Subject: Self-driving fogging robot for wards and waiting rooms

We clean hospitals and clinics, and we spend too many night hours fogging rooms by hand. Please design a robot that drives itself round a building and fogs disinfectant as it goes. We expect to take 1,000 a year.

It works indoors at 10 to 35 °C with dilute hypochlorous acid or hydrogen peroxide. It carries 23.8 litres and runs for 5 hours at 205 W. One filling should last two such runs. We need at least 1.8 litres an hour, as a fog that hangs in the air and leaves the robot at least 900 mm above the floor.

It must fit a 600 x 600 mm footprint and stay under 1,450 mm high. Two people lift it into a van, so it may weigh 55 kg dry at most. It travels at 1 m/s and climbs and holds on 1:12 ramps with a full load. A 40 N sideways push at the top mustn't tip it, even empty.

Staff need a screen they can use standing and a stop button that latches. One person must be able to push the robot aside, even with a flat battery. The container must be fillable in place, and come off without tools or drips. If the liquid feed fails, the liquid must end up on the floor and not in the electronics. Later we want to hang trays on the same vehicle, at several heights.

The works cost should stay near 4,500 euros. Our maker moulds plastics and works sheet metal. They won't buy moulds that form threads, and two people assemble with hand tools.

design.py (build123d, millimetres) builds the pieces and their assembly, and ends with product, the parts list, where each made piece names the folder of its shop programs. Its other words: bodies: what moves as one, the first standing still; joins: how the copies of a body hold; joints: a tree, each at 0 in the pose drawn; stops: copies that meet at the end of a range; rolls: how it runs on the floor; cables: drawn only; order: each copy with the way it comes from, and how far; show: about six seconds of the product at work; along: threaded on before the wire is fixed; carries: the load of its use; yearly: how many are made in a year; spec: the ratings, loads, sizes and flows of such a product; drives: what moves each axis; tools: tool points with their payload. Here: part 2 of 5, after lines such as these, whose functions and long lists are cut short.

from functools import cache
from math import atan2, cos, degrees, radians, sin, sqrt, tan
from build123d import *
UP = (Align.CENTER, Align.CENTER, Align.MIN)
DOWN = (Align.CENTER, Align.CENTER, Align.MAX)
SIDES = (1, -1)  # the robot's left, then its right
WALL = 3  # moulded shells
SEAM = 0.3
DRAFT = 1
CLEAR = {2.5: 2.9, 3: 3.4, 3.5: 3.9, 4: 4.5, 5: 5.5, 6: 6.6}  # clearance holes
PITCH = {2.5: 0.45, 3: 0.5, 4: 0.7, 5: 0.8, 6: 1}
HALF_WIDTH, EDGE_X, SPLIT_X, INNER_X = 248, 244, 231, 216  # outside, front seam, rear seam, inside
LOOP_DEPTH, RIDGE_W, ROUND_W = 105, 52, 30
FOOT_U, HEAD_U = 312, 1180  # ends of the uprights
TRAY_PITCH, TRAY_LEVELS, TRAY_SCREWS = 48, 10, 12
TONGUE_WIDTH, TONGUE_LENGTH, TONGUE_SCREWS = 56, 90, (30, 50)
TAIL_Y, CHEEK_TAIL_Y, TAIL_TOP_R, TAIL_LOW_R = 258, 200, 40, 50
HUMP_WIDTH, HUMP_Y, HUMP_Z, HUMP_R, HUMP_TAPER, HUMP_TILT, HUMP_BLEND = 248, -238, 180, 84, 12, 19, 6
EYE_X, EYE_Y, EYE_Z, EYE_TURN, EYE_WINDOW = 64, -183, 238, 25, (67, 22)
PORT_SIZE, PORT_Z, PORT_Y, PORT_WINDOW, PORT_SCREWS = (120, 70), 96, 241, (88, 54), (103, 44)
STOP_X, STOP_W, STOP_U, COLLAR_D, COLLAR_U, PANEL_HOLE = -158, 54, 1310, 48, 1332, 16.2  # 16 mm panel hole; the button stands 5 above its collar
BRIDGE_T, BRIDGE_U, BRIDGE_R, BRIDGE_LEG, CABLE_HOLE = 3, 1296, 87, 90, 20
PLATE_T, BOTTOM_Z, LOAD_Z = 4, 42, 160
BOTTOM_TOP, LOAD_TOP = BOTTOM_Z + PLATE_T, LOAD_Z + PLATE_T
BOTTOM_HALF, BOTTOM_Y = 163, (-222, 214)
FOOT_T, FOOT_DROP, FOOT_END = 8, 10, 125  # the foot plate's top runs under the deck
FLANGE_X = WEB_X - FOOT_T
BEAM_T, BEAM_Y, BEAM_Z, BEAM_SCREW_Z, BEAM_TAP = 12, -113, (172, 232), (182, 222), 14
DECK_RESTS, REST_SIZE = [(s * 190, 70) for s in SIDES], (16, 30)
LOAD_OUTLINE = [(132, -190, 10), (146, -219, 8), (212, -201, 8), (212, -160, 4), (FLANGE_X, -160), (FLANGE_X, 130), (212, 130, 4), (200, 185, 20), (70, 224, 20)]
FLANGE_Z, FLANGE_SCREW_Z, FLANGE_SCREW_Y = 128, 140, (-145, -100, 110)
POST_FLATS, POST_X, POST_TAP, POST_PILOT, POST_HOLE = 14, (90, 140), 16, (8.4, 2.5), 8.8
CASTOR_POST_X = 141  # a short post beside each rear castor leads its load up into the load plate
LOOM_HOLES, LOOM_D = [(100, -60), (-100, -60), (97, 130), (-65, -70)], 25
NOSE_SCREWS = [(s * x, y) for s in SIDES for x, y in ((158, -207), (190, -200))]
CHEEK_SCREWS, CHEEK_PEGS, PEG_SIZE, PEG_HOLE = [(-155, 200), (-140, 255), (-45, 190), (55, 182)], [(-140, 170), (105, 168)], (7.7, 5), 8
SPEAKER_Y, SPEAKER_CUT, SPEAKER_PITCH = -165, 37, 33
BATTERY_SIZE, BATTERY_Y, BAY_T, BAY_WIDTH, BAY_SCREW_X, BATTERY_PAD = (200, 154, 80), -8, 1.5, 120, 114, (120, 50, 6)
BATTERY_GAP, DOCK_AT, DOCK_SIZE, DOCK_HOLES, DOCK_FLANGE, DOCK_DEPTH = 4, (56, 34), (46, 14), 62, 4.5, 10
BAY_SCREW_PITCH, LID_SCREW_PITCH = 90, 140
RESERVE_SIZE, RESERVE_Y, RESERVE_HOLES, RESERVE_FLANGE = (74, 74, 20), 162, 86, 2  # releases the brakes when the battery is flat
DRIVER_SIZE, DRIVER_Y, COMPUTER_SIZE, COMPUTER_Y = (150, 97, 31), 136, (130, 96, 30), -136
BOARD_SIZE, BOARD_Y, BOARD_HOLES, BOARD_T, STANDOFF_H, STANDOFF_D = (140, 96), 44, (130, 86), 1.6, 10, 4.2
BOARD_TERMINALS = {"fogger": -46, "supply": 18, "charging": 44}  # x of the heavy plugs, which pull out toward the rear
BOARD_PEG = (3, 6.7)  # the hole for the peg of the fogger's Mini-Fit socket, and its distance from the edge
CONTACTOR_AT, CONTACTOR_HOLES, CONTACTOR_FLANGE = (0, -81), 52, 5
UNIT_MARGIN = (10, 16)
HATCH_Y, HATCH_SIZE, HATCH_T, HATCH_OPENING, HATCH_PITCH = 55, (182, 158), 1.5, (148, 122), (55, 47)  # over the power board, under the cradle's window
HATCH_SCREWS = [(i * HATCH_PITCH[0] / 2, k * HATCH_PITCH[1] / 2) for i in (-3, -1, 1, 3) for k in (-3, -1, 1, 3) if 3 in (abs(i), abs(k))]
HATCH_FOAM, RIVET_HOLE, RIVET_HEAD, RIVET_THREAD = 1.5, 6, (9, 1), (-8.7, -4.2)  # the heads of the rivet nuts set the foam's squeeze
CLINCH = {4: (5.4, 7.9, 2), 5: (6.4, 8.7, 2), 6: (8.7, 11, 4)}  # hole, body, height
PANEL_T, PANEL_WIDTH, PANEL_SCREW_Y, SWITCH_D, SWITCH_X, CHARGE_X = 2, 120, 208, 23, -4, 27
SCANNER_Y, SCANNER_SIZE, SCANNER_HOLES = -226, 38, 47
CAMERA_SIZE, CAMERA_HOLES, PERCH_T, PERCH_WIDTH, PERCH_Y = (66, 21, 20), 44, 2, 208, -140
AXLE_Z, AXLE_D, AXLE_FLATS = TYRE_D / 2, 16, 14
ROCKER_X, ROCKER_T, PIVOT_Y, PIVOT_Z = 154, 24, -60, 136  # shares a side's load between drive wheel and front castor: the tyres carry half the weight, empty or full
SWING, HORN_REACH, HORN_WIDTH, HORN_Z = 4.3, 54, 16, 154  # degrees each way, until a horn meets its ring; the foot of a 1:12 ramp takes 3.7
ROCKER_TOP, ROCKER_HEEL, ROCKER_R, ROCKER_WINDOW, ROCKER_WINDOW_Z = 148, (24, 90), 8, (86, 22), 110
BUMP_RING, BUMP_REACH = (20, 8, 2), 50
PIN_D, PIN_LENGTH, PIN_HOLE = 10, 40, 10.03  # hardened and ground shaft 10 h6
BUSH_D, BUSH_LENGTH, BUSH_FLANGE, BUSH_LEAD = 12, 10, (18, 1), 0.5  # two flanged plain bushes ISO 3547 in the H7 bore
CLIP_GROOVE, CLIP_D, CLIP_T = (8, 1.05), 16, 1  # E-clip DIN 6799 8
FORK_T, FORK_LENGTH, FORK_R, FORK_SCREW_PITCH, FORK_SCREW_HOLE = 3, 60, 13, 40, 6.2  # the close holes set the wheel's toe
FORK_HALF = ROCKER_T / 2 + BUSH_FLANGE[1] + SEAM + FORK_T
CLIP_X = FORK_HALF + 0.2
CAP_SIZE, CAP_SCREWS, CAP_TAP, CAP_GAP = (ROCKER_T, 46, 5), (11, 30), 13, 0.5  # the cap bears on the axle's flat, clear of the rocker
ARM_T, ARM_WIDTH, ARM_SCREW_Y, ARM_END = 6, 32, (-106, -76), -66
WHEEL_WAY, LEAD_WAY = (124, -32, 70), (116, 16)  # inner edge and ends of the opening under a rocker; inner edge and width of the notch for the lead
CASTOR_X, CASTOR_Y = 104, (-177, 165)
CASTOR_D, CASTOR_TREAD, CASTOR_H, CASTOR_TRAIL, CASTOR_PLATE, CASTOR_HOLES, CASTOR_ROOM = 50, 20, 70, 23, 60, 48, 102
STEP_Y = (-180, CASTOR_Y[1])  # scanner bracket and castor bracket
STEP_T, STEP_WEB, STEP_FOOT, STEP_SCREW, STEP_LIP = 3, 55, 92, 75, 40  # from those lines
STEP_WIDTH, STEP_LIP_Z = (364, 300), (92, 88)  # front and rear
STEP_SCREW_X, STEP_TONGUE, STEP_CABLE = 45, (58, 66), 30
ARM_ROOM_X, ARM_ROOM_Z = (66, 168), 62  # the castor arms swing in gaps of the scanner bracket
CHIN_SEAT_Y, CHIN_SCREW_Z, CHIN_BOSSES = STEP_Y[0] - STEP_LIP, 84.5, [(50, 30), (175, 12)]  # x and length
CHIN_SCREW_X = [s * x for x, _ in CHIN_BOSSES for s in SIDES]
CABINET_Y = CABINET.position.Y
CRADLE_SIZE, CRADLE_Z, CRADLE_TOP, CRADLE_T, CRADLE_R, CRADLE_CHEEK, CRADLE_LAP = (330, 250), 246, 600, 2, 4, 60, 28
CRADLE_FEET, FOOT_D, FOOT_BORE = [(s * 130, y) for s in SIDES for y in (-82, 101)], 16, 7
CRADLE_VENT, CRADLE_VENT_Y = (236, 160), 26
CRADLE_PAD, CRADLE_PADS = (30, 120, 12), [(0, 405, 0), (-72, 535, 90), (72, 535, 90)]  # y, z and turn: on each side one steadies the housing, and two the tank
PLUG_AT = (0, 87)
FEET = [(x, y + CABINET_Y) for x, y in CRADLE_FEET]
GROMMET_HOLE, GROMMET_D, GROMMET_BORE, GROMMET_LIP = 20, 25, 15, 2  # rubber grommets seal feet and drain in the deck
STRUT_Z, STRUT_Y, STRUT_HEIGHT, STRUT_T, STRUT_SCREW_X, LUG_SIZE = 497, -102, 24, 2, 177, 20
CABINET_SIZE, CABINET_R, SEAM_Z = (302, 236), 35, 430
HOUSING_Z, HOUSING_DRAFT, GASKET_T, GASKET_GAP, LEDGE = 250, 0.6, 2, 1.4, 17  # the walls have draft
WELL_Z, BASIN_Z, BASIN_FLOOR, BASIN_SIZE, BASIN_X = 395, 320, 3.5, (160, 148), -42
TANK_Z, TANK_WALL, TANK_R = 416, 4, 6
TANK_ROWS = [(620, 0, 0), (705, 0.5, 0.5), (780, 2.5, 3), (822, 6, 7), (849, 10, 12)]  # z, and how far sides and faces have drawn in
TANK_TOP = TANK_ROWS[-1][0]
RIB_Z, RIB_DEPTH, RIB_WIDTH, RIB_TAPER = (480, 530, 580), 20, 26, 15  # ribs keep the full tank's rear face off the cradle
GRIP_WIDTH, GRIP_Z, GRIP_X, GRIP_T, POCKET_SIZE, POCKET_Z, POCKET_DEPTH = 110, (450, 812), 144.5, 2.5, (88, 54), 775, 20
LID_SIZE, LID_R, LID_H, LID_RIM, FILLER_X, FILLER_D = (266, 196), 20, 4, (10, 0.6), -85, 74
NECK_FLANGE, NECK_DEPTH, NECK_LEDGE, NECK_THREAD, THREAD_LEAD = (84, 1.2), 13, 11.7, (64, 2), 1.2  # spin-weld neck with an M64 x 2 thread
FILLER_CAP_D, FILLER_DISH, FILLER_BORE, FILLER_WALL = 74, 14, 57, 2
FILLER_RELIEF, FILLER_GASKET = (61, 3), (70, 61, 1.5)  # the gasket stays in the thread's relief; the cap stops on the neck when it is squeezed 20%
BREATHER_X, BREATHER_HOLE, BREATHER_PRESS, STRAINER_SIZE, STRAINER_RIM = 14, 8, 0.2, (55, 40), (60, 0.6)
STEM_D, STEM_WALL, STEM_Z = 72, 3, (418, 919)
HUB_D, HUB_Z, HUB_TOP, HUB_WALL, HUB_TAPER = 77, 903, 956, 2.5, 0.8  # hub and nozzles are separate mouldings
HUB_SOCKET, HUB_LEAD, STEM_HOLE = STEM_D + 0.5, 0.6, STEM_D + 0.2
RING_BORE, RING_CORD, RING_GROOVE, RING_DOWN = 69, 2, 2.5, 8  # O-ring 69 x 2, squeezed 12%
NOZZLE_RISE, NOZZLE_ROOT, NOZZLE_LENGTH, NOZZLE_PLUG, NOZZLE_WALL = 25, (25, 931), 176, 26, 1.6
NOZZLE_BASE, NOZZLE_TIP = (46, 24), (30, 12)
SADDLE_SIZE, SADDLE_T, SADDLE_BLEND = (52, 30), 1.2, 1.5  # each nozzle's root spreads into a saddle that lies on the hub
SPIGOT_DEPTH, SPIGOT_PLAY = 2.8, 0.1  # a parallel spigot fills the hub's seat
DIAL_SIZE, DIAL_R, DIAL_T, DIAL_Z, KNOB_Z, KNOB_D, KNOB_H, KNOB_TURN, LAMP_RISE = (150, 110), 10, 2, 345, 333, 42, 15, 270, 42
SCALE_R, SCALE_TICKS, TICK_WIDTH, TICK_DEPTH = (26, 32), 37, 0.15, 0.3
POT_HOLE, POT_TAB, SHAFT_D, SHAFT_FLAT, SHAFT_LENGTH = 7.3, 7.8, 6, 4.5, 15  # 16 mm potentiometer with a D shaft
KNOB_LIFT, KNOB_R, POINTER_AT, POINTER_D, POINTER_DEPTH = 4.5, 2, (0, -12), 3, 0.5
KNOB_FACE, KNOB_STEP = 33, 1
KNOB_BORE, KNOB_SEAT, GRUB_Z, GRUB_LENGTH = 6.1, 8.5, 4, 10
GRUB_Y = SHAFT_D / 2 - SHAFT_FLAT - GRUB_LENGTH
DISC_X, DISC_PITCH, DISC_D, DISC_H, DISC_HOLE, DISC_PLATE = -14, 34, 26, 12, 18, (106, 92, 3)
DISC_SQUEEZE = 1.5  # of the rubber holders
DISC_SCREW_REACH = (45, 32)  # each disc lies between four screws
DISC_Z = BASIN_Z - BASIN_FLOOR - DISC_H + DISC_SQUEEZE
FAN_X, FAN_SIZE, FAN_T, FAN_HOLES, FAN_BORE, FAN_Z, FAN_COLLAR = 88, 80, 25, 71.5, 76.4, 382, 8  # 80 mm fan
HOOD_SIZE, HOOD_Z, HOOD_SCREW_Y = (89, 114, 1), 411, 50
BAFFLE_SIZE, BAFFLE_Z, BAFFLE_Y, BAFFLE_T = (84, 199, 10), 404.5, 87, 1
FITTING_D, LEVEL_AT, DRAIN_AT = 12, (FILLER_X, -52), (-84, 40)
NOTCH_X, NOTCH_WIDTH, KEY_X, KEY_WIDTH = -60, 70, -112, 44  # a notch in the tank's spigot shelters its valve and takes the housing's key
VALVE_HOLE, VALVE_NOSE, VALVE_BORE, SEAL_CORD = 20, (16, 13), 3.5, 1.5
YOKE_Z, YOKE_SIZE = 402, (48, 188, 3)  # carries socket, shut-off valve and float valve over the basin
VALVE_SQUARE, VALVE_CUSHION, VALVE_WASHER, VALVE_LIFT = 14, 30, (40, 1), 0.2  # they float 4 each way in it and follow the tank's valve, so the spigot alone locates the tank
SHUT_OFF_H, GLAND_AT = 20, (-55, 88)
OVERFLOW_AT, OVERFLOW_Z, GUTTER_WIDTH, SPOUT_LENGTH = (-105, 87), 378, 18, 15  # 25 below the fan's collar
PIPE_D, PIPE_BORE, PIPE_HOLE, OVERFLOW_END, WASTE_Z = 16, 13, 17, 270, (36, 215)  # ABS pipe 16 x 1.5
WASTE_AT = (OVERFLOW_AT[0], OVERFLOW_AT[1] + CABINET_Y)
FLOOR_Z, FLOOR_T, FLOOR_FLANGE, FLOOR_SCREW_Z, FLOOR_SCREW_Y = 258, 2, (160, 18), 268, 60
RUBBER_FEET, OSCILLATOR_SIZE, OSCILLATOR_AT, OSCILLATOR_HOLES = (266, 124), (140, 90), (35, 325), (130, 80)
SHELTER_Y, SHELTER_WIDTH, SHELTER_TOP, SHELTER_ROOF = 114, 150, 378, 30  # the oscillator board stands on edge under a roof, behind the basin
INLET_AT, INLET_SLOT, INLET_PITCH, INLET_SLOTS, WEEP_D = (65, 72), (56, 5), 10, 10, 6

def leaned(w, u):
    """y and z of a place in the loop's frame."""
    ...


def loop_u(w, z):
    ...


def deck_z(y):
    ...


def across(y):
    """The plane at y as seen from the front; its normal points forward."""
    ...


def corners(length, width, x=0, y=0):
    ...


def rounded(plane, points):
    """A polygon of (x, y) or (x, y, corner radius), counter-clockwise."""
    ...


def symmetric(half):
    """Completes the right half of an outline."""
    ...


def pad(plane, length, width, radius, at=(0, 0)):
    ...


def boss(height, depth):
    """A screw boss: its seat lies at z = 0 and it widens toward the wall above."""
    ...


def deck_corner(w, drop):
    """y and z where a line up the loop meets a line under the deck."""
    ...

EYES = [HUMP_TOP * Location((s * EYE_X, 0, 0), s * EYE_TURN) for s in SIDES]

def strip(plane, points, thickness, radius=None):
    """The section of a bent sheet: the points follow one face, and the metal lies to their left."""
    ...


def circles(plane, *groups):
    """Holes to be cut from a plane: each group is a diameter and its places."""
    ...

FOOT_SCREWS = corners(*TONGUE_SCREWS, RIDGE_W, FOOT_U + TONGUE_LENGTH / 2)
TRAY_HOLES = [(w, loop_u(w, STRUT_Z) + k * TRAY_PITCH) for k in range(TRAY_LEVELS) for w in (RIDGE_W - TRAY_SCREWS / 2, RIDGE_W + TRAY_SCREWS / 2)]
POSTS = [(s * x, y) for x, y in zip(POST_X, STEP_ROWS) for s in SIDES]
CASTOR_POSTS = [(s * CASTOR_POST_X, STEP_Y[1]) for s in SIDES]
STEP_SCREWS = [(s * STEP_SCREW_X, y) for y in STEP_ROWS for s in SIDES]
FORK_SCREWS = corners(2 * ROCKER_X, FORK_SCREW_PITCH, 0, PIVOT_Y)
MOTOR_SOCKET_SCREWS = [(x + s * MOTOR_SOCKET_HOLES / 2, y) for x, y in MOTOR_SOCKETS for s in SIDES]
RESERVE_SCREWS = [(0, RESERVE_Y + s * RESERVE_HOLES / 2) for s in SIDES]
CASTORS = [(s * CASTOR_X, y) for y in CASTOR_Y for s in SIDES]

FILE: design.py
BAY_SCREWS = corners(2 * BAY_SCREW_X, BAY_SCREW_PITCH, 0, BATTERY_Y)
LID_SCREWS = corners(2 * BAY_SCREW_X, LID_SCREW_PITCH, 0, BATTERY_Y)
SPEAKER_SCREWS = corners(SPEAKER_PITCH, SPEAKER_PITCH, 0, SPEAKER_Y)
UNIT_SCREWS = [p for size, y in ((DRIVER_SIZE, DRIVER_Y), (COMPUTER_SIZE, COMPUTER_Y)) for p in corners(size[0] - UNIT_MARGIN[0], size[1] - UNIT_MARGIN[1], 0, y)]
CONTACTOR_SCREWS = [(CONTACTOR_AT[0] + s * CONTACTOR_HOLES / 2, CONTACTOR_AT[1]) for s in SIDES]
PANEL_SCREWS = [(s * PANEL_WIDTH / 3, PANEL_SCREW_Y) for s in SIDES]
PERCH_SCREWS = [(s * 0.4 * PERCH_WIDTH, PERCH_Y + 14) for s in SIDES]
DOCK_SCREWS = [(DOCK_AT[0] + s * DOCK_HOLES / 2, DOCK_AT[1]) for s in SIDES]
BATTERY_TOP = BOTTOM_Z + BATTERY_SIZE[2]
BAY_ROOF = BATTERY_TOP + BATTERY_GAP
BEAM_SCREWS = [(BEAM_Y, z) for z in BEAM_SCREW_Z]
HATCH_CABLE = (PLUG_AT[0], PLUG_AT[1] + CABINET_Y - HATCH_Y)
CAP_Z, ARM_TOP, STEP_TOP = AXLE_Z - AXLE_FLATS / 2, CASTOR_H + ARM_T, CASTOR_H + STEP_T


def lead_ways(z):
    """Notches that pass the bow of each wheel's lead as the wheel goes in from below."""
    with BuildSketch(Plane.XY.offset(z)) as sketch:
        with GridLocations(2 * ROCKER_X, 0, 2, 1):
            RectangleRounded(2 * (ROCKER_X - LEAD_WAY[0]), LEAD_WAY[1], 4)
    return sketch.sketch


def make_bottom_plate():
    with BuildPart() as plate:
        with BuildSketch(Plane.XY.offset(BOTTOM_Z)):
            front, rear, tongue = STEP_Y[0] + CASTOR_ROOM / 2, STEP_Y[1] - CASTOR_ROOM / 2, CASTOR_X - CASTOR_ROOM / 2
            add(rounded(Plane.XY, symmetric([(tongue, BOTTOM_Y[0], 10), (tongue, front, CASTOR_ROOM / 2), (BOTTOM_HALF, front, 10),
                                             (BOTTOM_HALF, rear, 10), (tongue, rear, CASTOR_ROOM / 2), (tongue, BOTTOM_Y[1], 10)])))
            with Locations((0, BATTERY_Y)):
                RectangleRounded(BATTERY_SIZE[0] + 1, BATTERY_SIZE[1] + 1, 5, mode=Mode.SUBTRACT)
            with Locations((0, RESERVE_Y)):
                RectangleRounded(RESERVE_SIZE[0] + 1, RESERVE_SIZE[1] + 1, 4, mode=Mode.SUBTRACT)
            inner, start, end = WHEEL_WAY
            with Locations([(s * BOTTOM_HALF, (start + end) / 2) for s in SIDES]):  # fingers reach each wheel's plug, and it drops out with its axle cap
                RectangleRounded(2 * (BOTTOM_HALF - inner), end - start, 6, mode=Mode.SUBTRACT)
        extrude(amount=PLATE_T)
        extrude(lead_ways(BOTTOM_Z), PLATE_T, mode=Mode.SUBTRACT)
        holes = circles(Plane.XY.offset(BOTTOM_Z), (CLEAR[6], POSTS + STEP_SCREWS), (4, BAY_SCREWS + LID_SCREWS), (3, SPEAKER_SCREWS + RESERVE_SCREWS),
                        (SPEAKER_CUT, [(0, SPEAKER_Y)]), (PIPE_HOLE, [WASTE_AT]))
        extrude(holes, PLATE_T, mode=Mode.SUBTRACT)
    return plate.part


def make_load_plate():
    with BuildPart() as plate:
        extrude(strip(Plane.XZ, symmetric([(FLANGE_X, FLANGE_Z), (FLANGE_X, LOAD_TOP)]), PLATE_T), TAIL_Y, both=True)
        extrude(rounded(Plane.XY, symmetric(LOAD_OUTLINE)), LOAD_TOP, mode=Mode.INTERSECT)
        holes = circles(Plane.XY.offset(LOAD_Z), (POST_HOLE, POSTS + CASTOR_POSTS), (FORK_SCREW_HOLE, FORK_SCREWS), (CLINCH[6][0], FEET), (LOOM_D, LOOM_HOLES),
                        (3, UNIT_SCREWS + MOTOR_SOCKET_SCREWS), (CLEAR[3.5], NOSE_SCREWS), (CLEAR[4], CONTACTOR_SCREWS), (PIPE_HOLE, [WASTE_AT]),
                        (4, PANEL_SCREWS + PERCH_SCREWS + DECK_RESTS), (STANDOFF_D, corners(*BOARD_HOLES, 0, BOARD_Y)))
        extrude(holes, PLATE_T, mode=Mode.SUBTRACT)
        extrude(circles(Plane.YZ, (CLINCH[6][0], [(y, FLANGE_SCREW_Z) for y in FLANGE_SCREW_Y])), FLANGE_X, both=True, mode=Mode.SUBTRACT)
    return plate.part


def make_foot_plate():
    """Side rail of the chassis, with the tongue that stands in the upright."""
    front, rear, top = RIDGE_W - TONGUE_WIDTH / 2, RIDGE_W + TONGUE_WIDTH / 2, FOOT_U + TONGUE_LENGTH
    outline = [(*leaned(front, loop_u(front, FLANGE_Z)), 5), (FOOT_END, FLANGE_Z, 5), (FOOT_END, deck_z(FOOT_END) - FOOT_DROP, 10),
               (*deck_corner(rear, FOOT_DROP), 30), (*leaned(rear, top), 10), (*leaned(front, top), 10)]
    with BuildPart() as plate:
        extrude(rounded(Plane.YZ, outline), FOOT_T / 2, both=True)
        holes = circles(Plane.YZ, (6, [leaned(*p) for p in FOOT_SCREWS]), (CLEAR[6], [(y, FLANGE_SCREW_Z) for y in FLANGE_SCREW_Y] + BEAM_SCREWS),
                        (CLEAR[3.5], CHEEK_SCREWS), (PEG_HOLE, CHEEK_PEGS))
        extrude(holes, FOOT_T, both=True, mode=Mode.SUBTRACT)
    return plate.part


def make_cross_beam():
    """Braces both foot plates against a sideways push on the loop."""
    with BuildPart() as beam:
        with Locations((0, BEAM_Y, BEAM_Z[0])):
            Box(2 * FLANGE_X, BEAM_T, BEAM_Z[1] - BEAM_Z[0], align=UP)
        with Locations([Location((s * FLANGE_X, y, z), (0, 90, 0)) for s in SIDES for y, z in BEAM_SCREWS]):
            Cylinder(3, 2 * BEAM_TAP, mode=Mode.SUBTRACT)
            Cylinder((6 - PITCH[6]) / 2, 2 * (BEAM_TAP + 3 * PITCH[6]), mode=Mode.SUBTRACT)
    return beam.part


def stepped_sheet(end):
    """What the front (0) and the rear (1) bracket share: a foot under the posts, a web, a shelf and a lip."""
    with BuildPart() as sheet:
        path = [(-STEP_LIP, STEP_LIP_Z[end]), (-STEP_LIP, CASTOR_H), (STEP_WEB, CASTOR_H), (STEP_WEB, BOTTOM_TOP), (STEP_FOOT, BOTTOM_TOP)]
        extrude(strip(Plane.YZ, path, STEP_T), STEP_WIDTH[end] / 2, both=True)
        holes = circles(Plane.XY, (CLINCH[6][0], [(s * STEP_SCREW_X, STEP_SCREW) for s in SIDES]), (CLEAR[6], [(s * POST_X[end], STEP_SCREW) for s in SIDES]),
                        (CABLE_HOLE, [(0, STEP_CABLE)]))
        extrude(holes, STEP_TOP, mode=Mode.SUBTRACT)
    return sheet.part


def make_scanner_bracket():
    """Carries the scanner on a tongue, and the chin on four lips."""
    inner, outer = ARM_ROOM_X
    with BuildPart() as bracket:
        add(stepped_sheet(0))
        extrude(pad(Plane.XY.offset(CASTOR_H), STEP_TONGUE[0] + 8, 20, 1.5, (0, -STEP_LIP)), STEP_LIP_Z[0], mode=Mode.SUBTRACT)
        extrude(pad(Plane.XY.offset(CASTOR_H), *STEP_TONGUE, 5, (0, -STEP_TONGUE[1] / 2)), STEP_T)
        with Locations([(s * (inner + outer) / 2, 0, ARM_ROOM_Z) for s in SIDES]):
            Box(outer - inner, 2 * STEP_FOOT, STEP_LIP_Z[0], align=UP, mode=Mode.SUBTRACT)
        extrude(circles(Plane.XY, (3, [(s * SCANNER_HOLES / 2, SCANNER_Y - STEP_Y[0]) for s in SIDES])), STEP_TOP, mode=Mode.SUBTRACT)
        extrude(circles(across(-STEP_LIP), (CLEAR[3.5], [(x, CHIN_SCREW_Z) for x in CHIN_SCREW_X])), -STEP_T, mode=Mode.SUBTRACT)
    return bracket.part


def make_castor_bracket():
    with BuildPart() as bracket:
        add(stepped_sheet(1))
        holes = circles(Plane.XY, (CLINCH[6][0], [p for s in SIDES for p in corners(CASTOR_HOLES, CASTOR_HOLES, s * CASTOR_X)]),
                        (CLEAR[6], [(s * CASTOR_POST_X, 0) for s in SIDES]), (PIPE_HOLE, [(-WASTE_AT[0], STEP_Y[1] - WASTE_AT[1])]))
        extrude(holes, STEP_TOP, mode=Mode.SUBTRACT)
    return bracket.part


def make_post():
    """A hexagon for the spanner; its pilot finds the load plate."""
    shoulder = LOAD_Z - BOTTOM_TOP - STEP_T
    length = shoulder + POST_PILOT[1]
    with BuildPart() as post:
        with BuildSketch():
            RegularPolygon(POST_FLATS / 2, 6, major_radius=False)
        extrude(amount=shoulder)
        Cylinder(POST_PILOT[0] / 2, length, align=UP)
        chamfer(post.edges().sort_by(Axis.Z)[-1], 0.5)
        with Locations((0, 0, 0), (0, 0, length)):
            Cylinder(3, 2 * POST_TAP, mode=Mode.SUBTRACT)
            Cylinder((6 - PITCH[6]) / 2, 2 * (POST_TAP + 3 * PITCH[6]), mode=Mode.SUBTRACT)
    return post.part


def make_castor_post():
    """Stands on the castor bracket's shelf, either way up."""
    length = LOAD_Z - STEP_TOP
    with BuildPart() as post:
        with BuildSketch():
            RegularPolygon(POST_FLATS / 2, 6, major_radius=False)
        extrude(amount=length)
        with Locations((0, 0, 0), (0, 0, length)):
            Cylinder(3, 2 * POST_TAP, mode=Mode.SUBTRACT)
            Cylinder((6 - PITCH[6]) / 2, 2 * (POST_TAP + 3 * PITCH[6]), mode=Mode.SUBTRACT)
    return post.part


def rocker_outline(plane):
    """From the side: the castor arm's seat, the axle's seat, and a horn for each stop."""
    front, rear, sole, rise = PIVOT_Y - HORN_REACH, PIVOT_Y + HORN_REACH, CAP_Z + CAP_GAP, HORN_Z - ROCKER_TOP
    return rounded(plane, [(front, ARM_TOP), (PIVOT_Y, ARM_TOP, ROCKER_R), (-ROCKER_HEEL[0], sole), (ROCKER_HEEL[0], sole), (*ROCKER_HEEL, ROCKER_R),
                           (rear, HORN_Z), (rear - HORN_WIDTH, HORN_Z), (rear - HORN_WIDTH - rise, ROCKER_TOP, ROCKER_R),
                           (front + HORN_WIDTH + rise, ROCKER_TOP, ROCKER_R), (front + HORN_WIDTH, HORN_Z), (front, HORN_Z)])


def make_rocker():
    with BuildPart() as rocker:
        extrude(rocker_outline(Plane.YZ), ROCKER_T / 2, both=True)
        extrude(pad(Plane.YZ, *ROCKER_WINDOW, ROCKER_R, (PIVOT_Y, ROCKER_WINDOW_Z)), ROCKER_T, both=True, mode=Mode.SUBTRACT)
        extrude(circles(Plane.YZ, (BUSH_D, [(PIVOT_Y, PIVOT_Z)])), ROCKER_T, both=True, mode=Mode.SUBTRACT)
        chamfer(rocker.edges(Select.LAST).filter_by(GeomType.CIRCLE), BUSH_LEAD)
        with Locations((0, 0, AXLE_Z)):
            Box(ROCKER_T, AXLE_D + 0.1, AXLE_FLATS, mode=Mode.SUBTRACT)
        for d, z, places in ((5, CAP_Z + CAP_GAP, corners(*CAP_SCREWS)), (6, ARM_TOP, [(0, y) for y in ARM_SCREW_Y])):
            extrude(circles(Plane.XY.offset(z), (d, places)), CAP_TAP, mode=Mode.SUBTRACT)
            extrude(circles(Plane.XY.offset(z), (d - PITCH[d], places)), CAP_TAP + 3 * PITCH[d], mode=Mode.SUBTRACT)
    return rocker.part


def make_castor_arm():
    """Reaches from the rocker to the front castor; the right one is the left one turned over."""
    (x, y), half, outer = CASTORS[0], CASTOR_PLATE / 2 + 1, ROCKER_X + ROCKER_T / 2
    inner = outer - ARM_WIDTH
    outline = [(x - half, y - half, 5), (x + half, y - half, 5), (outer, y + half, 20), (outer, ARM_END, 4), (inner, ARM_END, 4), (inner, y + half, 30), (x - half, y + half, 5)]
    with BuildPart() as arm:
        extrude(rounded(Plane.XY, outline), ARM_T / 2, both=True)
        holes = circles(Plane.XY, (6, corners(CASTOR_HOLES, CASTOR_HOLES, x, y)), (CLEAR[6], [(ROCKER_X, at) for at in ARM_SCREW_Y]))
        extrude(holes, ARM_T, both=True, mode=Mode.SUBTRACT)
    return arm.part


def make_rocker_fork():
    """About the pivot. Its two holes are reamed in line after bending."""
    top = LOAD_Z - PIVOT_Z
    with BuildPart() as fork:
        extrude(strip(Plane.XZ, symmetric([(FORK_HALF, -2 * FORK_R), (FORK_HALF, top)]), FORK_T), FORK_LENGTH / 2, both=True)
        cheek = [(FORK_R, -FORK_R, FORK_R), (FORK_LENGTH / 2, top - 4 * FORK_T), (FORK_LENGTH / 2, top)]
        extrude(rounded(Plane.YZ, symmetric(cheek)), FORK_HALF, both=True, mode=Mode.INTERSECT)
        extrude(circles(Plane.YZ, (PIN_HOLE, [(0, 0)])), FORK_HALF, both=True, mode=Mode.SUBTRACT)
        extrude(circles(Plane.XY.offset(top), (CLINCH[6][0], [(0, s * FORK_SCREW_PITCH / 2) for s in SIDES])), -FORK_T, mode=Mode.SUBTRACT)
    return fork.part


def make_pivot_pin():
    groove = sleeve(CLIP_D, *CLIP_GROOVE)
    with BuildPart() as pin:
        Cylinder(PIN_D / 2, PIN_LENGTH)
        chamfer(pin.edges().filter_by(GeomType.CIRCLE), 0.5)
        with Locations((0, 0, CLIP_X), (0, 0, -CLIP_X - CLIP_GROOVE[1])):
            add(groove, mode=Mode.SUBTRACT)
    return pin.part


def make_axle_cap():
    with BuildPart() as cap:
        with BuildSketch():
            RectangleRounded(*CAP_SIZE[:2], 3)
            with GridLocations(*CAP_SCREWS, 2, 2):
                Circle(CLEAR[5] / 2, mode=Mode.SUBTRACT)
        extrude(amount=CAP_SIZE[2])
    return cap.part


def sleeve(outer, bore, length):
    with BuildPart() as part:
        with BuildSketch():
            Circle(outer / 2)
            Circle(bore / 2, mode=Mode.SUBTRACT)
        extrude(amount=length)
    return part.part


def slab(length, width, thickness, radius=4):
    with BuildPart() as part:
        with BuildSketch():
            RectangleRounded(length, width, radius)
        extrude(amount=thickness)
    return part.part


def make_bump_ring():
    return sleeve(*BUMP_RING)


def make_battery_pad():
    return slab(*BATTERY_PAD)


def make_battery_bay():
    side, roof, edge = BATTERY_SIZE[0] / 2 + 1, BAY_ROOF, BAY_SCREW_X + 8
    with BuildPart() as bay:
        extrude(strip(across(BATTERY_Y), symmetric([(-edge, BOTTOM_TOP), (-side, BOTTOM_TOP), (-side, roof)]), BAY_T), BAY_WIDTH / 2, both=True)
        extrude(circles(Plane.XY.offset(BOTTOM_TOP), (CLEAR[4], BAY_SCREWS)), BAY_T, mode=Mode.SUBTRACT)
        extrude(lead_ways(BOTTOM_TOP), BAY_T, mode=Mode.SUBTRACT)
        extrude(circles(Plane.XY.offset(roof), (CLINCH[4][0], DOCK_SCREWS)), BAY_T, mode=Mode.SUBTRACT)
        extrude(pad(Plane.XY.offset(roof), DOCK_SIZE[0] + 1, DOCK_SIZE[1] + 1, 2, DOCK_AT), BAY_T, mode=Mode.SUBTRACT)
    return bay.part


def make_battery_lid():
    with BuildPart() as lid:
        extrude(pad(Plane.XY, 2 * BAY_SCREW_X + 16, BATTERY_SIZE[1] + 12, 8, (0, BATTERY_Y)), -BAY_T)
        extrude(circles(Plane.XY, (CLEAR[4], LID_SCREWS), (CLEAR[5], BAY_SCREWS)), -BAY_T, mode=Mode.SUBTRACT)
        extrude(lead_ways(0), -BAY_T, mode=Mode.SUBTRACT)
    return lid.part


def make_hatch():
    with BuildPart() as hatch:
        extrude(pad(Plane.XY, *HATCH_SIZE, 12), HATCH_T)
        extrude(circles(Plane.XY, (CLEAR[4], HATCH_SCREWS), (GROMMET_HOLE, [HATCH_CABLE])), HATCH_T, mode=Mode.SUBTRACT)
    return hatch.part


def make_hatch_seal():
    with BuildPart() as seal:
        with BuildSketch():
            RectangleRounded(*HATCH_SIZE, 12)
            RectangleRounded(*HATCH_OPENING, 6, mode=Mode.SUBTRACT)
            with Locations(HATCH_SCREWS):
                Circle(RIVET_HEAD[0] / 2 + 0.5, mode=Mode.SUBTRACT)
        extrude(amount=HATCH_FOAM)
    return seal.part


def make_switch_panel():
    face = PORT_Y - WALL
    with BuildPart() as panel:
        path = [(face, PORT_Z - PORT_SIZE[1] / 2 + 3), (face, LOAD_TOP + PANEL_T), (PANEL_SCREW_Y - 8, LOAD_TOP + PANEL_T)]
        extrude(strip(Plane.YZ, path, PANEL_T), PANEL_WIDTH / 2, both=True)
        holes = circles(across(face), (CLINCH[4][0], corners(*PORT_SCREWS, 0, PORT_Z)), (SWITCH_D, [(SWITCH_X, PORT_Z)]), (PANEL_HOLE, [(CHARGE_X, PORT_Z)]))
        extrude(holes, PANEL_T, mode=Mode.SUBTRACT)
        extrude(circles(Plane.XY.offset(LOAD_TOP), (CLEAR[4], PANEL_SCREWS)), PANEL_T, mode=Mode.SUBTRACT)
    return panel.part


CAMERA_SEATS = [eye * Pos(0, 0, -CAMERA_SIZE[2] - WALL - SEAM) for eye in EYES]  # the nose slides off over them
CAMERA_SCREWS = [seat * Location((s * CAMERA_HOLES / 2, 0, -PERCH_T), (180, 0, 0)) for seat in CAMERA_SEATS for s in SIDES]


def make_camera_bracket():
    seat = CAMERA_SEATS[0].position
    slope = [(y, seat.Z + (y - seat.Y) * tan(radians(HUMP_TILT))) for y in (EYE_Y - 18, PERCH_Y)]
    with BuildPart() as bracket:
        path = [(PERCH_Y + 22, LOAD_TOP + PERCH_T), (PERCH_Y, LOAD_TOP + PERCH_T), *slope[::-1]]
        extrude(strip(Plane.YZ, path, PERCH_T), PERCH_WIDTH / 2, both=True)
        extrude(circles(Plane.XY.offset(LOAD_TOP), (CLEAR[4], PERCH_SCREWS)), PERCH_T, mode=Mode.SUBTRACT)
        with Locations(CAMERA_SCREWS):
            Cylinder(CLEAR[3] / 2, 3 * PERCH_T, mode=Mode.SUBTRACT)
        with Locations(CAMERA_SEATS):
            Cylinder(CABLE_HOLE / 2, 3 * PERCH_T, mode=Mode.SUBTRACT)
    return bracket.part


def make_power_board():
    with BuildPart() as board:
        with BuildSketch():
            Rectangle(*BOARD_SIZE)
            with GridLocations(*BOARD_HOLES, 2, 2):
                Circle(1.6, mode=Mode.SUBTRACT)
            with Locations((BOARD_TERMINALS["fogger"], BOARD_SIZE[1] / 2 - BOARD_PEG[1])):
                Circle(BOARD_PEG[0] / 2, mode=Mode.SUBTRACT)
        extrude(amount=BOARD_T)
    return board.part


# ---------------------------------------------------------------- Cradle

def make_cradle_foot():
    return sleeve(FOOT_D, FOOT_BORE, CRADLE_Z - LOAD_TOP)


def make_cradle_side():
    x, y = CRADLE_SIZE[0] / 2, CRADLE_SIZE[1] / 2
    with BuildPart() as side:
        extrude(strip(Plane.XY, [(x - CRADLE_CHEEK, -y), (x, -y), (x, y), (x - CRADLE_LAP, y)], CRADLE_T, CRADLE_R), (CRADLE_TOP - CRADLE_Z) / 2, both=True)
        fillet(side.edges().filter_by(Axis.Y).group_by(Axis.X)[0], 3)
    return side.part

def make_cradle_back():
    """Back and floor in one; the sides are spot welded to its laps."""
    x, y, lap = CRADLE_SIZE[0] / 2 - CRADLE_T, CRADLE_SIZE[1] / 2 - CRADLE_T, CRADLE_Z + 18
    with BuildPart() as back:
        extrude(strip(Plane.YZ, [(8 - y, CRADLE_Z), (y, CRADLE_Z), (y, CRADLE_TOP)], CRADLE_T), x - CRADLE_R - 1, both=True)
        extrude(strip(Plane.XZ, [(-x, lap), (-x, CRADLE_Z), (x, CRADLE_Z), (x, lap)], CRADLE_T), y - 8, both=True)
        extrude(circles(Plane.XY.offset(CRADLE_Z), (CLEAR[6], CRADLE_FEET)), CRADLE_T, mode=Mode.SUBTRACT)
        extrude(pad(Plane.XY.offset(CRADLE_Z), *CRADLE_VENT, 10, (0, CRADLE_VENT_Y)), CRADLE_T, mode=Mode.SUBTRACT)  # for the air, and for fingers at plug and drain
    return back.part


def make_cradle_pad():
    return slab(*CRADLE_PAD)


LUG_SCREWS = [(STRUT_SCREW_X, s * TRAY_SCREWS / 2) for s in SIDES]
STRUT_HOLES = [(leaned(*hole)[0], 0) for hole in TRAY_HOLES[:2]]


def make_cradle_lug():
    x = CRADLE_SIZE[0] / 2
    with BuildPart() as lug:
        extrude(strip(Plane.XY, [(x, STRUT_Y + LUG_SIZE), (x, STRUT_Y), (x + LUG_SIZE, STRUT_Y)], STRUT_T), STRUT_HEIGHT / 2, both=True)
        extrude(circles(across(STRUT_Y), (CLINCH[4][0], LUG_SCREWS)), -STRUT_T, mode=Mode.SUBTRACT)
    return lug.part


def make_strut():
    with BuildPart() as strut:
        path = [(STRUT_SCREW_X - 8, STRUT_Y - STRUT_T), (INNER_X, STRUT_Y - STRUT_T), (INNER_X, STRUT_HOLES[1][0] + 8)]
        extrude(strip(Plane.XY, path, STRUT_T), STRUT_HEIGHT / 2, both=True)
        extrude(circles(across(STRUT_Y), (CLEAR[4], LUG_SCREWS)), STRUT_T, mode=Mode.SUBTRACT)
        extrude(circles(Plane.YZ.offset(INNER_X), (CLEAR[4], STRUT_HOLES)), -STRUT_T, mode=Mode.SUBTRACT)
    return strut.part


# ---------------------------------------------------------------- Fogger

HOUSING_TOP = SEAM_Z - GASKET_GAP
DISCS = [(DISC_X + i * DISC_PITCH, s * DISC_PITCH / 2) for i in (-1, 0, 1) for s in SIDES]
DISC_SCREWS = [(DISC_X + s * x, k * DISC_SCREW_REACH[1]) for x in (DISC_PITCH / 2, DISC_SCREW_REACH[0]) for s in SIDES for k in (-1, 0, 1)]
FAN_SCREWS = corners(FAN_HOLES, FAN_HOLES, FAN_X)
YOKE_SCREWS = [(FILLER_X, s * BAFFLE_Y) for s in SIDES]
HOOD_SCREWS = [(FAN_X, s * HOOD_SCREW_Y) for s in SIDES]
OSCILLATOR_SCREWS = corners(*OSCILLATOR_HOLES, *OSCILLATOR_AT)


def flare(z):
    """How far the housing's drafted wall stands out at a height."""
    return (HOUSING_TOP - z) * tan(radians(HOUSING_DRAFT))


DIAL = Location((0, -CABINET_SIZE[1] / 2 - flare(KNOB_Z), KNOB_Z), (90 - HOUSING_DRAFT, 0, 0))
DIAL_WALL = Plane(DIAL.position, x_dir=(1, 0, 0), z_dir=(0, -1, 0))
FLOOR_SCREWS = [Location((s * (CABINET_SIZE[0] / 2 + flare(FLOOR_SCREW_Z - 2)), k * FLOOR_SCREW_Y, FLOOR_SCREW_Z), (0, s * 90, 0)) for s in SIDES for k in SIDES]
FLOOR_HALF = CABINET_SIZE[0] / 2 - WALL + flare(FLOOR_Z + FLOOR_FLANGE[1])
DIAL_HOLES = [(POT_HOLE, [(0, 0)]), (3, [(POT_TAB, 0)]), (5.1, [(0, LAMP_RISE)])]


def cabinet_outline(z, inset, inset_y=None):
    inset_y = inset if inset_y is None else inset_y
    return pad(Plane.XY.offset(z), CABINET_SIZE[0] - 2 * inset, CABINET_SIZE[1] - 2 * inset_y, CABINET_R - inset)


def housing_body(wall=0):
    """A tub, open below, whose top dips into the air well, the mist basin and the overflow's gutter."""
    with BuildPart() as body:
        extrude(cabinet_outline(HOUSING_Z - wall, wall - flare(HOUSING_Z - wall)), HOUSING_TOP - HOUSING_Z, taper=HOUSING_DRAFT)
        basin = pad(Plane.XY.offset(BASIN_Z - BASIN_FLOOR * wall / WALL), BASIN_SIZE[0] + 2 * wall, BASIN_SIZE[1] + 2 * wall, 14 + wall, (BASIN_X, 0))
        gutter = pad(Plane.XY.offset(OVERFLOW_Z - wall), GUTTER_WIDTH + 2 * wall, 3 * GUTTER_WIDTH + 2 * wall, 6 + wall, (OVERFLOW_AT[0], OVERFLOW_AT[1] - GUTTER_WIDTH))
        key = pad(Plane.XY.offset(DISC_Z), KEY_WIDTH - 2 * wall, KEY_WIDTH - 2 * wall, 8 - wall, (KEY_X - KEY_WIDTH / 2, 0))
        for floor in (cabinet_outline(WELL_Z - wall, LEDGE - wall), basin, gutter):
            with BuildPart(mode=Mode.SUBTRACT) as dip:
                extrude(floor, SEAM_Z - DISC_Z, taper=-DRAFT)
                fillet(dip.faces().sort_by(Axis.Z)[0].edges(), 2 + wall)
                extrude(key, SEAM_Z - DISC_Z, taper=DRAFT, mode=Mode.SUBTRACT)
    return body.part


def make_housing():
    with BuildPart() as housing:
        add(housing_body())
        add(housing_body(WALL), mode=Mode.SUBTRACT)
        with Locations((FAN_X, 0, WELL_Z - 1)):  # the collar keeps spilt liquid out of the fan
            Cone(FAN_BORE / 2 + 2.5, FAN_BORE / 2 + 2.2, FAN_COLLAR + 1, align=UP)
            Cone(FAN_BORE / 2 + 2.2, FAN_BORE / 2 + 2.5, WELL_Z - 1 - FAN_Z, align=DOWN)
            Cone(FAN_BORE / 2 - 0.3, FAN_BORE / 2, FAN_COLLAR + 1, align=UP, mode=Mode.SUBTRACT)
            Cone(FAN_BORE / 2, FAN_BORE / 2 - 0.3, WELL_Z - 1 - FAN_Z, align=DOWN, mode=Mode.SUBTRACT)
        for places, height, depth in (([Pos(x, y, FAN_Z) for x, y in FAN_SCREWS], WELL_Z - FAN_Z - 1, WELL_Z - FAN_Z - WALL),
                                      ([Pos(x, y, DISC_Z) for x, y in DISC_SCREWS], DISC_H - DISC_SQUEEZE + 1, DISC_H - DISC_SQUEEZE + SEAM),
                                      ([Location((0, s * BAFFLE_Y, BAFFLE_Z), (180, 0, 0)) for s in SIDES], BAFFLE_Z - WELL_Z + 1, BAFFLE_Z - WELL_Z),
                                      ([Location((x, y, HOOD_Z), (180, 0, 0)) for x, y in HOOD_SCREWS], HOOD_Z - WELL_Z + 1, HOOD_Z - WELL_Z),
                                      ([Location((x, y, YOKE_Z), (180, 0, 0)) for x, y in YOKE_SCREWS], YOKE_Z - WELL_Z + 1, YOKE_Z - WELL_Z + SEAM)):
            screw_boss = boss(height, depth)
            with Locations(places):
                add(screw_boss)
        with Locations((*OVERFLOW_AT, OVERFLOW_Z)):  # spout for the overflow pipe
            Cone(PIPE_BORE / 2 - 0.2, PIPE_BORE / 2, SPOUT_LENGTH + WALL, align=DOWN)
            Cone(PIPE_BORE / 2 - 1.8, PIPE_BORE / 2 - 1.6, SPOUT_LENGTH + WALL, align=DOWN, mode=Mode.SUBTRACT)
        holes = circles(Plane.XY.offset(BASIN_Z), (DISC_HOLE, DISCS), (FITTING_D + 0.4, [LEVEL_AT, DRAIN_AT]))
        extrude(holes, -BASIN_FLOOR, mode=Mode.SUBTRACT)
        extrude(circles(Plane.XY.offset(WELL_Z), (FITTING_D + 0.4, [GLAND_AT])), -WALL, mode=Mode.SUBTRACT)
        extrude(circles(DIAL_WALL, *DIAL_HOLES), 2 * WALL, both=True, mode=Mode.SUBTRACT)
        with Locations(FLOOR_SCREWS):
            Cylinder(CLEAR[4] / 2, 4 * WALL, mode=Mode.SUBTRACT)
    return housing.part


def make_housing_floor():
    """Its rear flange holds the oscillator board clear of all that can drip; what falls through the fan or past a disc runs out below."""
    top, rear = FLOOR_Z + FLOOR_FLANGE[1], SHELTER_Y - 2 * FLOOR_T
    x, y = FLOOR_HALF, CABINET_SIZE[1] / 2 - WALL
    with BuildPart() as floor:
        extrude(strip(Plane.XZ, [(-x, top), (-x, FLOOR_Z), (x, FLOOR_Z), (x, top)], FLOOR_T), FLOOR_FLANGE[0] / 2, both=True)
        extrude(pad(Plane.XY.offset(FLOOR_Z), 2 * x - 10, y + rear - 1, CABINET_R - 5, (0, (rear - 1 - y) / 2)), FLOOR_T)
        shelter = [(0, FLOOR_Z), (SHELTER_Y, FLOOR_Z), (SHELTER_Y, SHELTER_TOP), (SHELTER_Y - SHELTER_ROOF, SHELTER_TOP)]
        extrude(strip(Plane.YZ.offset(OSCILLATOR_AT[0]), shelter, FLOOR_T), SHELTER_WIDTH / 2, both=True)
        with BuildSketch(Plane.XY.offset(FLOOR_Z)):  # the air comes in under the board
            with Locations(INLET_AT):
                with GridLocations(INLET_PITCH, 0, INLET_SLOTS, 1):
                    SlotOverall(*INLET_SLOT, rotation=90)
        extrude(amount=FLOOR_T, mode=Mode.SUBTRACT)
        holes = circles(Plane.XY.offset(FLOOR_Z), (PANEL_HOLE, [PLUG_AT]), (22, [DRAIN_AT, OVERFLOW_AT]), (WEEP_D, [(DISC_X, 0), (FAN_X, 0)]))
        extrude(holes, FLOOR_T, mode=Mode.SUBTRACT)
        extrude(circles(across(SHELTER_Y), (STANDOFF_D, OSCILLATOR_SCREWS)), FLOOR_T, mode=Mode.SUBTRACT)
        extrude(circles(Plane.YZ, (CLINCH[4][0], [(s * FLOOR_SCREW_Y, FLOOR_SCREW_Z) for s in SIDES])), x, both=True, mode=Mode.SUBTRACT)
    return floor.part


def make_fan_hood():
    """Sheds what drips from the tank's underside outside the fan's collar."""
    with BuildPart() as hood:
        extrude(pad(Plane.XY, *HOOD_SIZE[:2], 10, (FAN_X, 0)), HOOD_SIZE[2])
        extrude(circles(Plane.XY, (CLEAR[3.5], HOOD_SCREWS)), HOOD_SIZE[2], mode=Mode.SUBTRACT)
    return hood.part


def make_disc_plate():
    with BuildPart() as plate:
        extrude(pad(Plane.XY, *DISC_PLATE[:2], 8, (DISC_X, 0)), -DISC_PLATE[2])
        extrude(circles(Plane.XY, (12, DISCS), (CLEAR[3.5], DISC_SCREWS)), -DISC_PLATE[2], mode=Mode.SUBTRACT)
    return plate.part


def make_baffle():
    """Its flange turns the fan's air down across the discs, and its plate keeps their fountains out of the stem."""
    length, width, height = BAFFLE_SIZE
    with BuildPart() as baffle:
        extrude(strip(Plane.XZ, [(-length / 2, 0), (length / 2, 0), (length / 2, height)], BAFFLE_T), width / 2, both=True)
        extrude(circles(Plane.XY, (CLEAR[3.5], [(0, s * BAFFLE_Y) for s in SIDES])), BAFFLE_T, mode=Mode.SUBTRACT)
    return baffle.part


def make_valve_yoke():
    with BuildPart() as yoke:
        extrude(pad(Plane.XY, *YOKE_SIZE[:2], 8, (FILLER_X, 0)), YOKE_SIZE[2])
        extrude(pad(Plane.XY, VALVE_CUSHION, VALVE_CUSHION, 4, (FILLER_X, 0)), YOKE_SIZE[2], mode=Mode.SUBTRACT)
        extrude(circles(Plane.XY, (CLEAR[3.5], YOKE_SCREWS)), YOKE_SIZE[2], mode=Mode.SUBTRACT)
    return yoke.part


def square_ring(outer, hole, thickness):
    with BuildPart() as ring:
        with BuildSketch():
            RectangleRounded(outer, outer, 4)
            RectangleRounded(hole, hole, 2, mode=Mode.SUBTRACT)
        extrude(amount=thickness)
    return ring.part


def make_valve_washer():
    """One slides on each face of the yoke."""
    return square_ring(VALVE_WASHER[0], VALVE_SQUARE + SEAM, VALVE_WASHER[1])


def make_valve_cushion():
    """Brings the socket back to the middle when the tank is lifted off, and keeps the valves from turning."""
    return square_ring(VALVE_CUSHION, VALVE_SQUARE, YOKE_SIZE[2])


def make_overflow_pipe():
    return sleeve(PIPE_D, PIPE_BORE, OVERFLOW_Z - WALL - OVERFLOW_END)


def make_waste_pipe():
    """Takes the overflow through the base to the floor."""
    return sleeve(PIPE_D, PIPE_BORE, WASTE_Z[1] - WASTE_Z[0])


def make_gasket():
    with BuildPart() as gasket:
        extrude(cabinet_outline(0, TANK_R - 1), GASKET_T)
        extrude(cabinet_outline(0, LEDGE - 2), GASKET_T, mode=Mode.SUBTRACT)
    return gasket.part


def grip_outline(x, grow=0):
    return pad(Plane.YZ.offset(x), GRIP_WIDTH + 2 * grow, GRIP_Z[1] - GRIP_Z[0] + 2 * grow, 18 + grow, (0, sum(GRIP_Z) / 2))


def pocket(grow):
    """The hollow for the fingers, grown by a thickness."""
    with BuildPart() as body:
        floor = pad(Plane.YZ.offset(GRIP_X + GRIP_T - POCKET_DEPTH - grow), POCKET_SIZE[0] + 2 * grow, POCKET_SIZE[1] + 2 * grow, 12 + grow, (0, POCKET_Z))
        extrude(floor, 2 * POCKET_DEPTH, taper=-3)
        fillet(body.faces().sort_by(Axis.X)[0].edges(), 4 + grow)
    return body.part


def spigot_outline(wall):
    """The tank's spigot in the housing's well, on which it stands when it is lifted out."""
    inset = LEDGE + 1.5 + wall
    x, y, radius, notch = CABINET_SIZE[0] / 2 - inset, CABINET_SIZE[1] / 2 - inset, CABINET_R - inset, NOTCH_WIDTH / 2 + wall
    half = [(x, y, radius), (-x, y, radius), (-x, notch, radius), (NOTCH_X + wall, notch, radius + 2 * wall)]
    return rounded(Plane.XY.offset(SEAM_Z + wall), half + [(a, -b, r) for a, b, r in reversed(half)])


def rib_section(z, wall):
    """A groove across the tank's rear face; it runs out at both corners, the way the mould opens."""
    slope, face = tan(radians(RIB_TAPER)), CABINET_SIZE[1] / 2
    mouth = RIB_WIDTH / 2 + wall / cos(radians(RIB_TAPER))
    floor, half, radius = face - RIB_DEPTH - wall, mouth - (RIB_DEPTH + wall) * slope, TANK_R + wall
    return rounded(Plane.YZ, [(floor, z + half, radius), (floor, z - half, radius), (face + 1, z - mouth - slope), (face + 1, z + mouth + slope)])


@cache
def tank_body(wall=0):
    with BuildPart() as body:
        rows = [(SEAM_Z + wall, 0, 0), (SEAM_Z + 100, 0, 0), *TANK_ROWS[:-1], (TANK_TOP - wall, *(inset - wall / 6 for inset in TANK_ROWS[-1][1:]))]
        loft([cabinet_outline(z, side + wall, face + wall) for z, side, face in rows])
        ends = body.faces().sort_by(Axis.Z)
        fillet(ends[0].edges() + ends[-1].edges(), TANK_R - wall)
        extrude(spigot_outline(wall), TANK_Z - SEAM_Z)
        fillet(body.faces().sort_by(Axis.Z)[0].edges(), TANK_R - wall)
        shoulder = body.faces().filter_by(Plane.XY).sort_by(Axis.Z)[1]
        fillet(shoulder.inner_wires()[0].edges(), 1 + wall)
        with BuildPart(mode=Mode.SUBTRACT) as seats:
            extrude(grip_outline(GRIP_X - wall, 3.5 + wall), 20)
            fillet(seats.faces().sort_by(Axis.X)[0].edges(), 3 + wall)
            add(pocket(GRIP_T + 1 + wall))
            mirror(about=Plane.YZ)
        for z in RIB_Z:
            extrude(rib_section(z, wall), CABINET_SIZE[0], both=True, mode=Mode.SUBTRACT)
    return body.part


def make_tank():
    with BuildPart() as tank:
        add(tank_body())
        add(tank_body(TANK_WALL), mode=Mode.SUBTRACT)
        extrude(circles(Plane.XY.offset(TANK_TOP), (STEM_HOLE, [(0, 0)]), (FILLER_D, [(FILLER_X, 0)])), -TANK_WALL - 1, mode=Mode.SUBTRACT)
        extrude(circles(Plane.XY.offset(TANK_Z), (STEM_HOLE, [(0, 0)])), TANK_WALL + 1, mode=Mode.SUBTRACT)
        extrude(circles(Plane.XY.offset(SEAM_Z), (VALVE_HOLE, [(FILLER_X, 0)])), TANK_WALL + 1, mode=Mode.SUBTRACT)
    return tank.part


def make_grip():
    with BuildPart() as grip:
        add(pocket(GRIP_T))
        split(bisect_by=Plane.YZ.offset(GRIP_X), keep=Keep.BOTTOM)
        extrude(grip_outline(GRIP_X), GRIP_T)
        add(pocket(0), mode=Mode.SUBTRACT)
    return grip.part


def make_stem():
    length, groove = STEM_Z[1] - STEM_Z[0], sleeve(STEM_D + 1, RING_BORE, RING_GROOVE)
    with BuildPart() as stem:
        add(sleeve(STEM_D, STEM_D - 2 * STEM_WALL, length))
        with Locations((0, 0, length - RING_DOWN - RING_GROOVE / 2)):
            add(groove, mode=Mode.SUBTRACT)
    return stem.part


def make_lid():
    under = LID_H - GRIP_T
    with BuildPart() as lid:
        extrude(pad(Plane.XY, *LID_SIZE, LID_R), LID_H, taper=5)
        fillet(lid.faces().sort_by(Axis.Z)[-1].edges(), 2)
        extrude(pad(Plane.XY, LID_SIZE[0] - 2 * WALL, LID_SIZE[1] - 2 * WALL, LID_R - WALL), under, taper=5, mode=Mode.SUBTRACT)
        rim, sunk = LID_RIM
        extrude(pad(Plane.XY.offset(LID_H - sunk), LID_SIZE[0] - 2 * rim, LID_SIZE[1] - 2 * rim, LID_R - rim), sunk, taper=-45, mode=Mode.SUBTRACT)
        extrude(circles(Plane.XY, (STEM_D + 1, [(0, 0)]), (FILLER_CAP_D + 1, [(FILLER_X, 0)])), LID_H, mode=Mode.SUBTRACT)
    return lid.part


def filler_dish(grow=0):
    """The hollow of the filler cap, down from its top face."""
    depth = FILLER_DISH - FILLER_WALL + grow
    with BuildPart() as dish:
        Cone(FILLER_BORE / 2 + grow - depth * tan(radians(DRAFT)), FILLER_BORE / 2 + grow, depth, align=DOWN)
        fillet(dish.edges().sort_by(Axis.Z)[0], 1 + grow)
    return dish.part


def filler_moulding():
    """With a plain plug, from which the thread is turned."""
    radius = NECK_THREAD[0] / 2 + SEAM
    with BuildPart() as cap:
        Cylinder(FILLER_CAP_D / 2, WALL, align=DOWN)
        fillet(cap.edges().sort_by(Axis.Z)[-1], 0.5)
        Cone(radius, radius + FILLER_DISH * tan(radians(DRAFT)), FILLER_DISH, align=DOWN)
        with BuildPart(mode=Mode.SUBTRACT):
            add(filler_dish())
            extrude(rounded(Plane.XZ, symmetric([(FILLER_WALL / 2 + 0.3, -FILLER_DISH), (FILLER_WALL / 2, 0)])), FILLER_D, both=True, mode=Mode.SUBTRACT)
        extrude(circles(Plane.XY, (BREATHER_HOLE, [(BREATHER_X, 0)])), -FILLER_DISH, mode=Mode.SUBTRACT)
    return cap.part


def make_filler_cap():
    """Screws into the tank's neck on a gasket and lies flush in the lid; finger and thumb turn it by the rib across its dish."""
    crest, root, end = NECK_THREAD[0] / 2, FILLER_RELIEF[0] / 2, -WALL - FILLER_RELIEF[1]
    turned_off = [(crest - THREAD_LEAD, -FILLER_DISH), (FILLER_CAP_D, -FILLER_DISH), (FILLER_CAP_D, -WALL), (root, -WALL), (root, end), (crest, end),
                  (crest, THREAD_LEAD - FILLER_DISH)]
    with BuildPart() as cap:
        add(filler_moulding())
        revolve(rounded(Plane.XZ, turned_off), Axis.Z, mode=Mode.SUBTRACT)
    return cap.part


def make_filler_gasket():
    return sleeve(*FILLER_GASKET)


NOZZLES = [Rot(0, 0, 45 + 90 * k) * Location((0, *NOZZLE_ROOT), (NOZZLE_RISE - 90, 0, 0)) for k in range(4)]


def flat_tube(*rows):
    """A body with straight flanks through slots: each row is z, width and thickness."""
    with BuildPart() as body:
        for z, width, thickness in rows:
            with BuildSketch(Plane.XY.offset(z)):
                SlotOverall(width, thickness)
        loft(ruled=True)
    return body.part


def nozzle_row(z):
    """The nozzle's outside at a place along it."""
    share = (z - NOZZLE_PLUG) / (NOZZLE_LENGTH - NOZZLE_PLUG)
    return (z, *(base + (tip - base) * share for base, tip in zip(NOZZLE_BASE, NOZZLE_TIP)))


def nozzle_bore(z):
    return (z, *(root + (tip - root) * z / NOZZLE_LENGTH - 2 * NOZZLE_WALL for root, tip in zip(NOZZLE_BASE, NOZZLE_TIP)))


def nozzle_seat(size, grow=0):
    """A straight slot through the hub's wall."""
    return flat_tube(*((z, size[0] + grow, size[1] + grow) for z in (-NOZZLE_WALL, NOZZLE_PLUG)))


def hub_flank(grow=0):
    """The hub's drafted outside, run on past its top, as a nozzle sees it."""
    with BuildPart() as flank:
        with Locations(NOZZLES[0].inverse() * Pos(0, 0, HUB_Z)):
            Cone(HUB_D / 2 + grow, HUB_D / 2 + grow - 2 * HUB_TAPER, 2 * (HUB_TOP - HUB_Z), align=UP)
    return flank.part


def make_nozzle():
    """The saddle sets its depth and its angle, and is cemented to the hub together with the spigot."""
    with BuildPart() as nozzle:
        add(nozzle_seat(SADDLE_SIZE))
        add(hub_flank(SADDLE_T), mode=Mode.INTERSECT)
        add(flat_tube(nozzle_row(0), nozzle_row(NOZZLE_LENGTH)))
        fillet(nozzle.edges(Select.NEW), SADDLE_BLEND)
        with BuildPart(mode=Mode.SUBTRACT):
            add(hub_flank())
            add(nozzle_seat(NOZZLE_BASE, -SPIGOT_PLAY), mode=Mode.SUBTRACT)
        add(hub_flank(-SPIGOT_DEPTH), mode=Mode.SUBTRACT)
        add(flat_tube(nozzle_bore(-NOZZLE_WALL), nozzle_bore(NOZZLE_LENGTH)), mode=Mode.SUBTRACT)
    return nozzle.part


def hub_moulding():
    outer, bore = HUB_D / 2, STEM_D / 2 - 1
    section = [(bore, HUB_Z), (outer, HUB_Z), (outer - HUB_TAPER, HUB_TOP, 2), (0, HUB_TOP), (0, HUB_TOP - HUB_WALL), (bore - 0.6, HUB_TOP - HUB_WALL, 1.5)]
    with BuildPart() as hub:
        revolve(rounded(Plane.XZ, section), Axis.Z)
    return hub.part


def make_nozzle_hub():
    with BuildPart() as hub:
        add(hub_moulding())
        with Locations((0, 0, STEM_Z[1])):  # slides over the stem's O-ring
            Cylinder(HUB_SOCKET / 2, STEM_Z[1] - HUB_Z, align=DOWN, mode=Mode.SUBTRACT)
        chamfer(hub.faces().sort_by(Axis.Z)[0].inner_wires()[0].edges(), HUB_LEAD)
        seat = nozzle_seat(NOZZLE_BASE)
        with Locations(NOZZLES):
            add(seat, mode=Mode.SUBTRACT)
    return hub.part


def make_knob():
    with BuildPart() as knob:
        Cylinder(KNOB_D / 2, KNOB_H - KNOB_STEP, align=UP)
        fillet(knob.edges().sort_by(Axis.Z)[-1], KNOB_R)
        Cylinder(KNOB_FACE / 2, KNOB_H, align=UP)
        chamfer(knob.edges().sort_by(Axis.Z)[0], 0.5)
        Cylinder(KNOB_BORE / 2, KNOB_SEAT, align=UP, mode=Mode.SUBTRACT)
        extrude(circles(across(GRUB_Y), (4, [(0, GRUB_Z)])), GRUB_Y, mode=Mode.SUBTRACT)
        extrude(circles(across(GRUB_Y), (CLEAR[4], [(0, GRUB_Z)])), KNOB_D, mode=Mode.SUBTRACT)
        extrude(circles(Plane.XY.offset(KNOB_H), (POINTER_D, [POINTER_AT])), -POINTER_DEPTH, mode=Mode.SUBTRACT)
    return knob.part


def make_dial():
    with BuildPart() as dial:
        extrude(pad(Plane.XY, *DIAL_SIZE, DIAL_R, (0, DIAL_Z - KNOB_Z)), DIAL_T)
        extrude(circles(Plane.XY, (20, [(0, 0)]), DIAL_HOLES[-1]), DIAL_T, mode=Mode.SUBTRACT)
        with BuildSketch(Plane.XY.offset(DIAL_T)):
            with PolarLocations(sum(SCALE_R) / 2, SCALE_TICKS, 270 - KNOB_TURN / 2, KNOB_TURN, endpoint=True):
                Rectangle(SCALE_R[1] - SCALE_R[0], TICK_WIDTH)
        extrude(amount=-TICK_DEPTH, mode=Mode.SUBTRACT)
    return dial.part


# ---------------------------------------------------------------- Bought parts

def stack(*steps, bore=0):
    """A round part along z: each step is a diameter and its two ends."""
    with BuildPart() as part:
        for diameter, low, high in steps:
            with Locations((0, 0, low)):
                Cylinder(diameter / 2, high - low, align=UP)
        if bore:
            Hole(bore / 2)
    return part.part


HEADS = {"ISO7380": {3: (5.7, 1.65, 2), 4: (7.6, 2.2, 2.5), 5: (9.5, 2.75, 3), 6: (10.5, 3.3, 4)},
         "ISO4762": {3: (5.5, 3, 2.5), 4: (7, 4, 3), 5: (8.5, 5, 4), 6: (10, 6, 5)}, "TAPPING": {3.5: (6.6, 2.6, 2.4)}}  # across, high, drive


@cache
def make_screw(standard, d, length):
    head, high, drive = HEADS[standard][d]
    with BuildPart() as screw:
        Cylinder(head / 2, high, align=UP)
        fillet(screw.edges().sort_by(Axis.Z)[-1], high * (0.1 if standard == "ISO4762" else 0.65))
        Cylinder(d / 2, length, align=DOWN)
        chamfer(screw.edges().sort_by(Axis.Z)[0], d * (0.35 if standard == "TAPPING" else 0.1))
        with BuildSketch(Plane.XY.offset(high)):
            RegularPolygon(drive / 2, 6, major_radius=False)
        extrude(amount=-0.6 * high, mode=Mode.SUBTRACT)
    return screw.part


def make_flange_bolt():
    """DIN 6921 M6 x 16: its flange spans the hole for a post's pilot."""
    with BuildPart() as bolt:
        with BuildSketch():
            RegularPolygon(5, 6, major_radius=False)
        extrude(amount=6.6)
        add(stack((14.2, 0, 1.1), (6, -16, 0)))
        with Locations((0, 0, 1.1)):
            Cone(7.1, 4.9, 1, align=UP)
        chamfer(bolt.edges().sort_by(Axis.Z)[0], 0.6)
    return bolt.part


def make_nut(d, flats, height):
    with BuildPart() as nut:
        with BuildSketch():
            RegularPolygon(flats / 2, 6, major_radius=False)
            Circle(d / 2, mode=Mode.SUBTRACT)
        extrude(amount=height)
    return nut.part


def make_clinch_nut(d):
    hole, body, height = CLINCH[d]
    return stack((hole, -0.9, 0), (body, 0, height), bore=d)
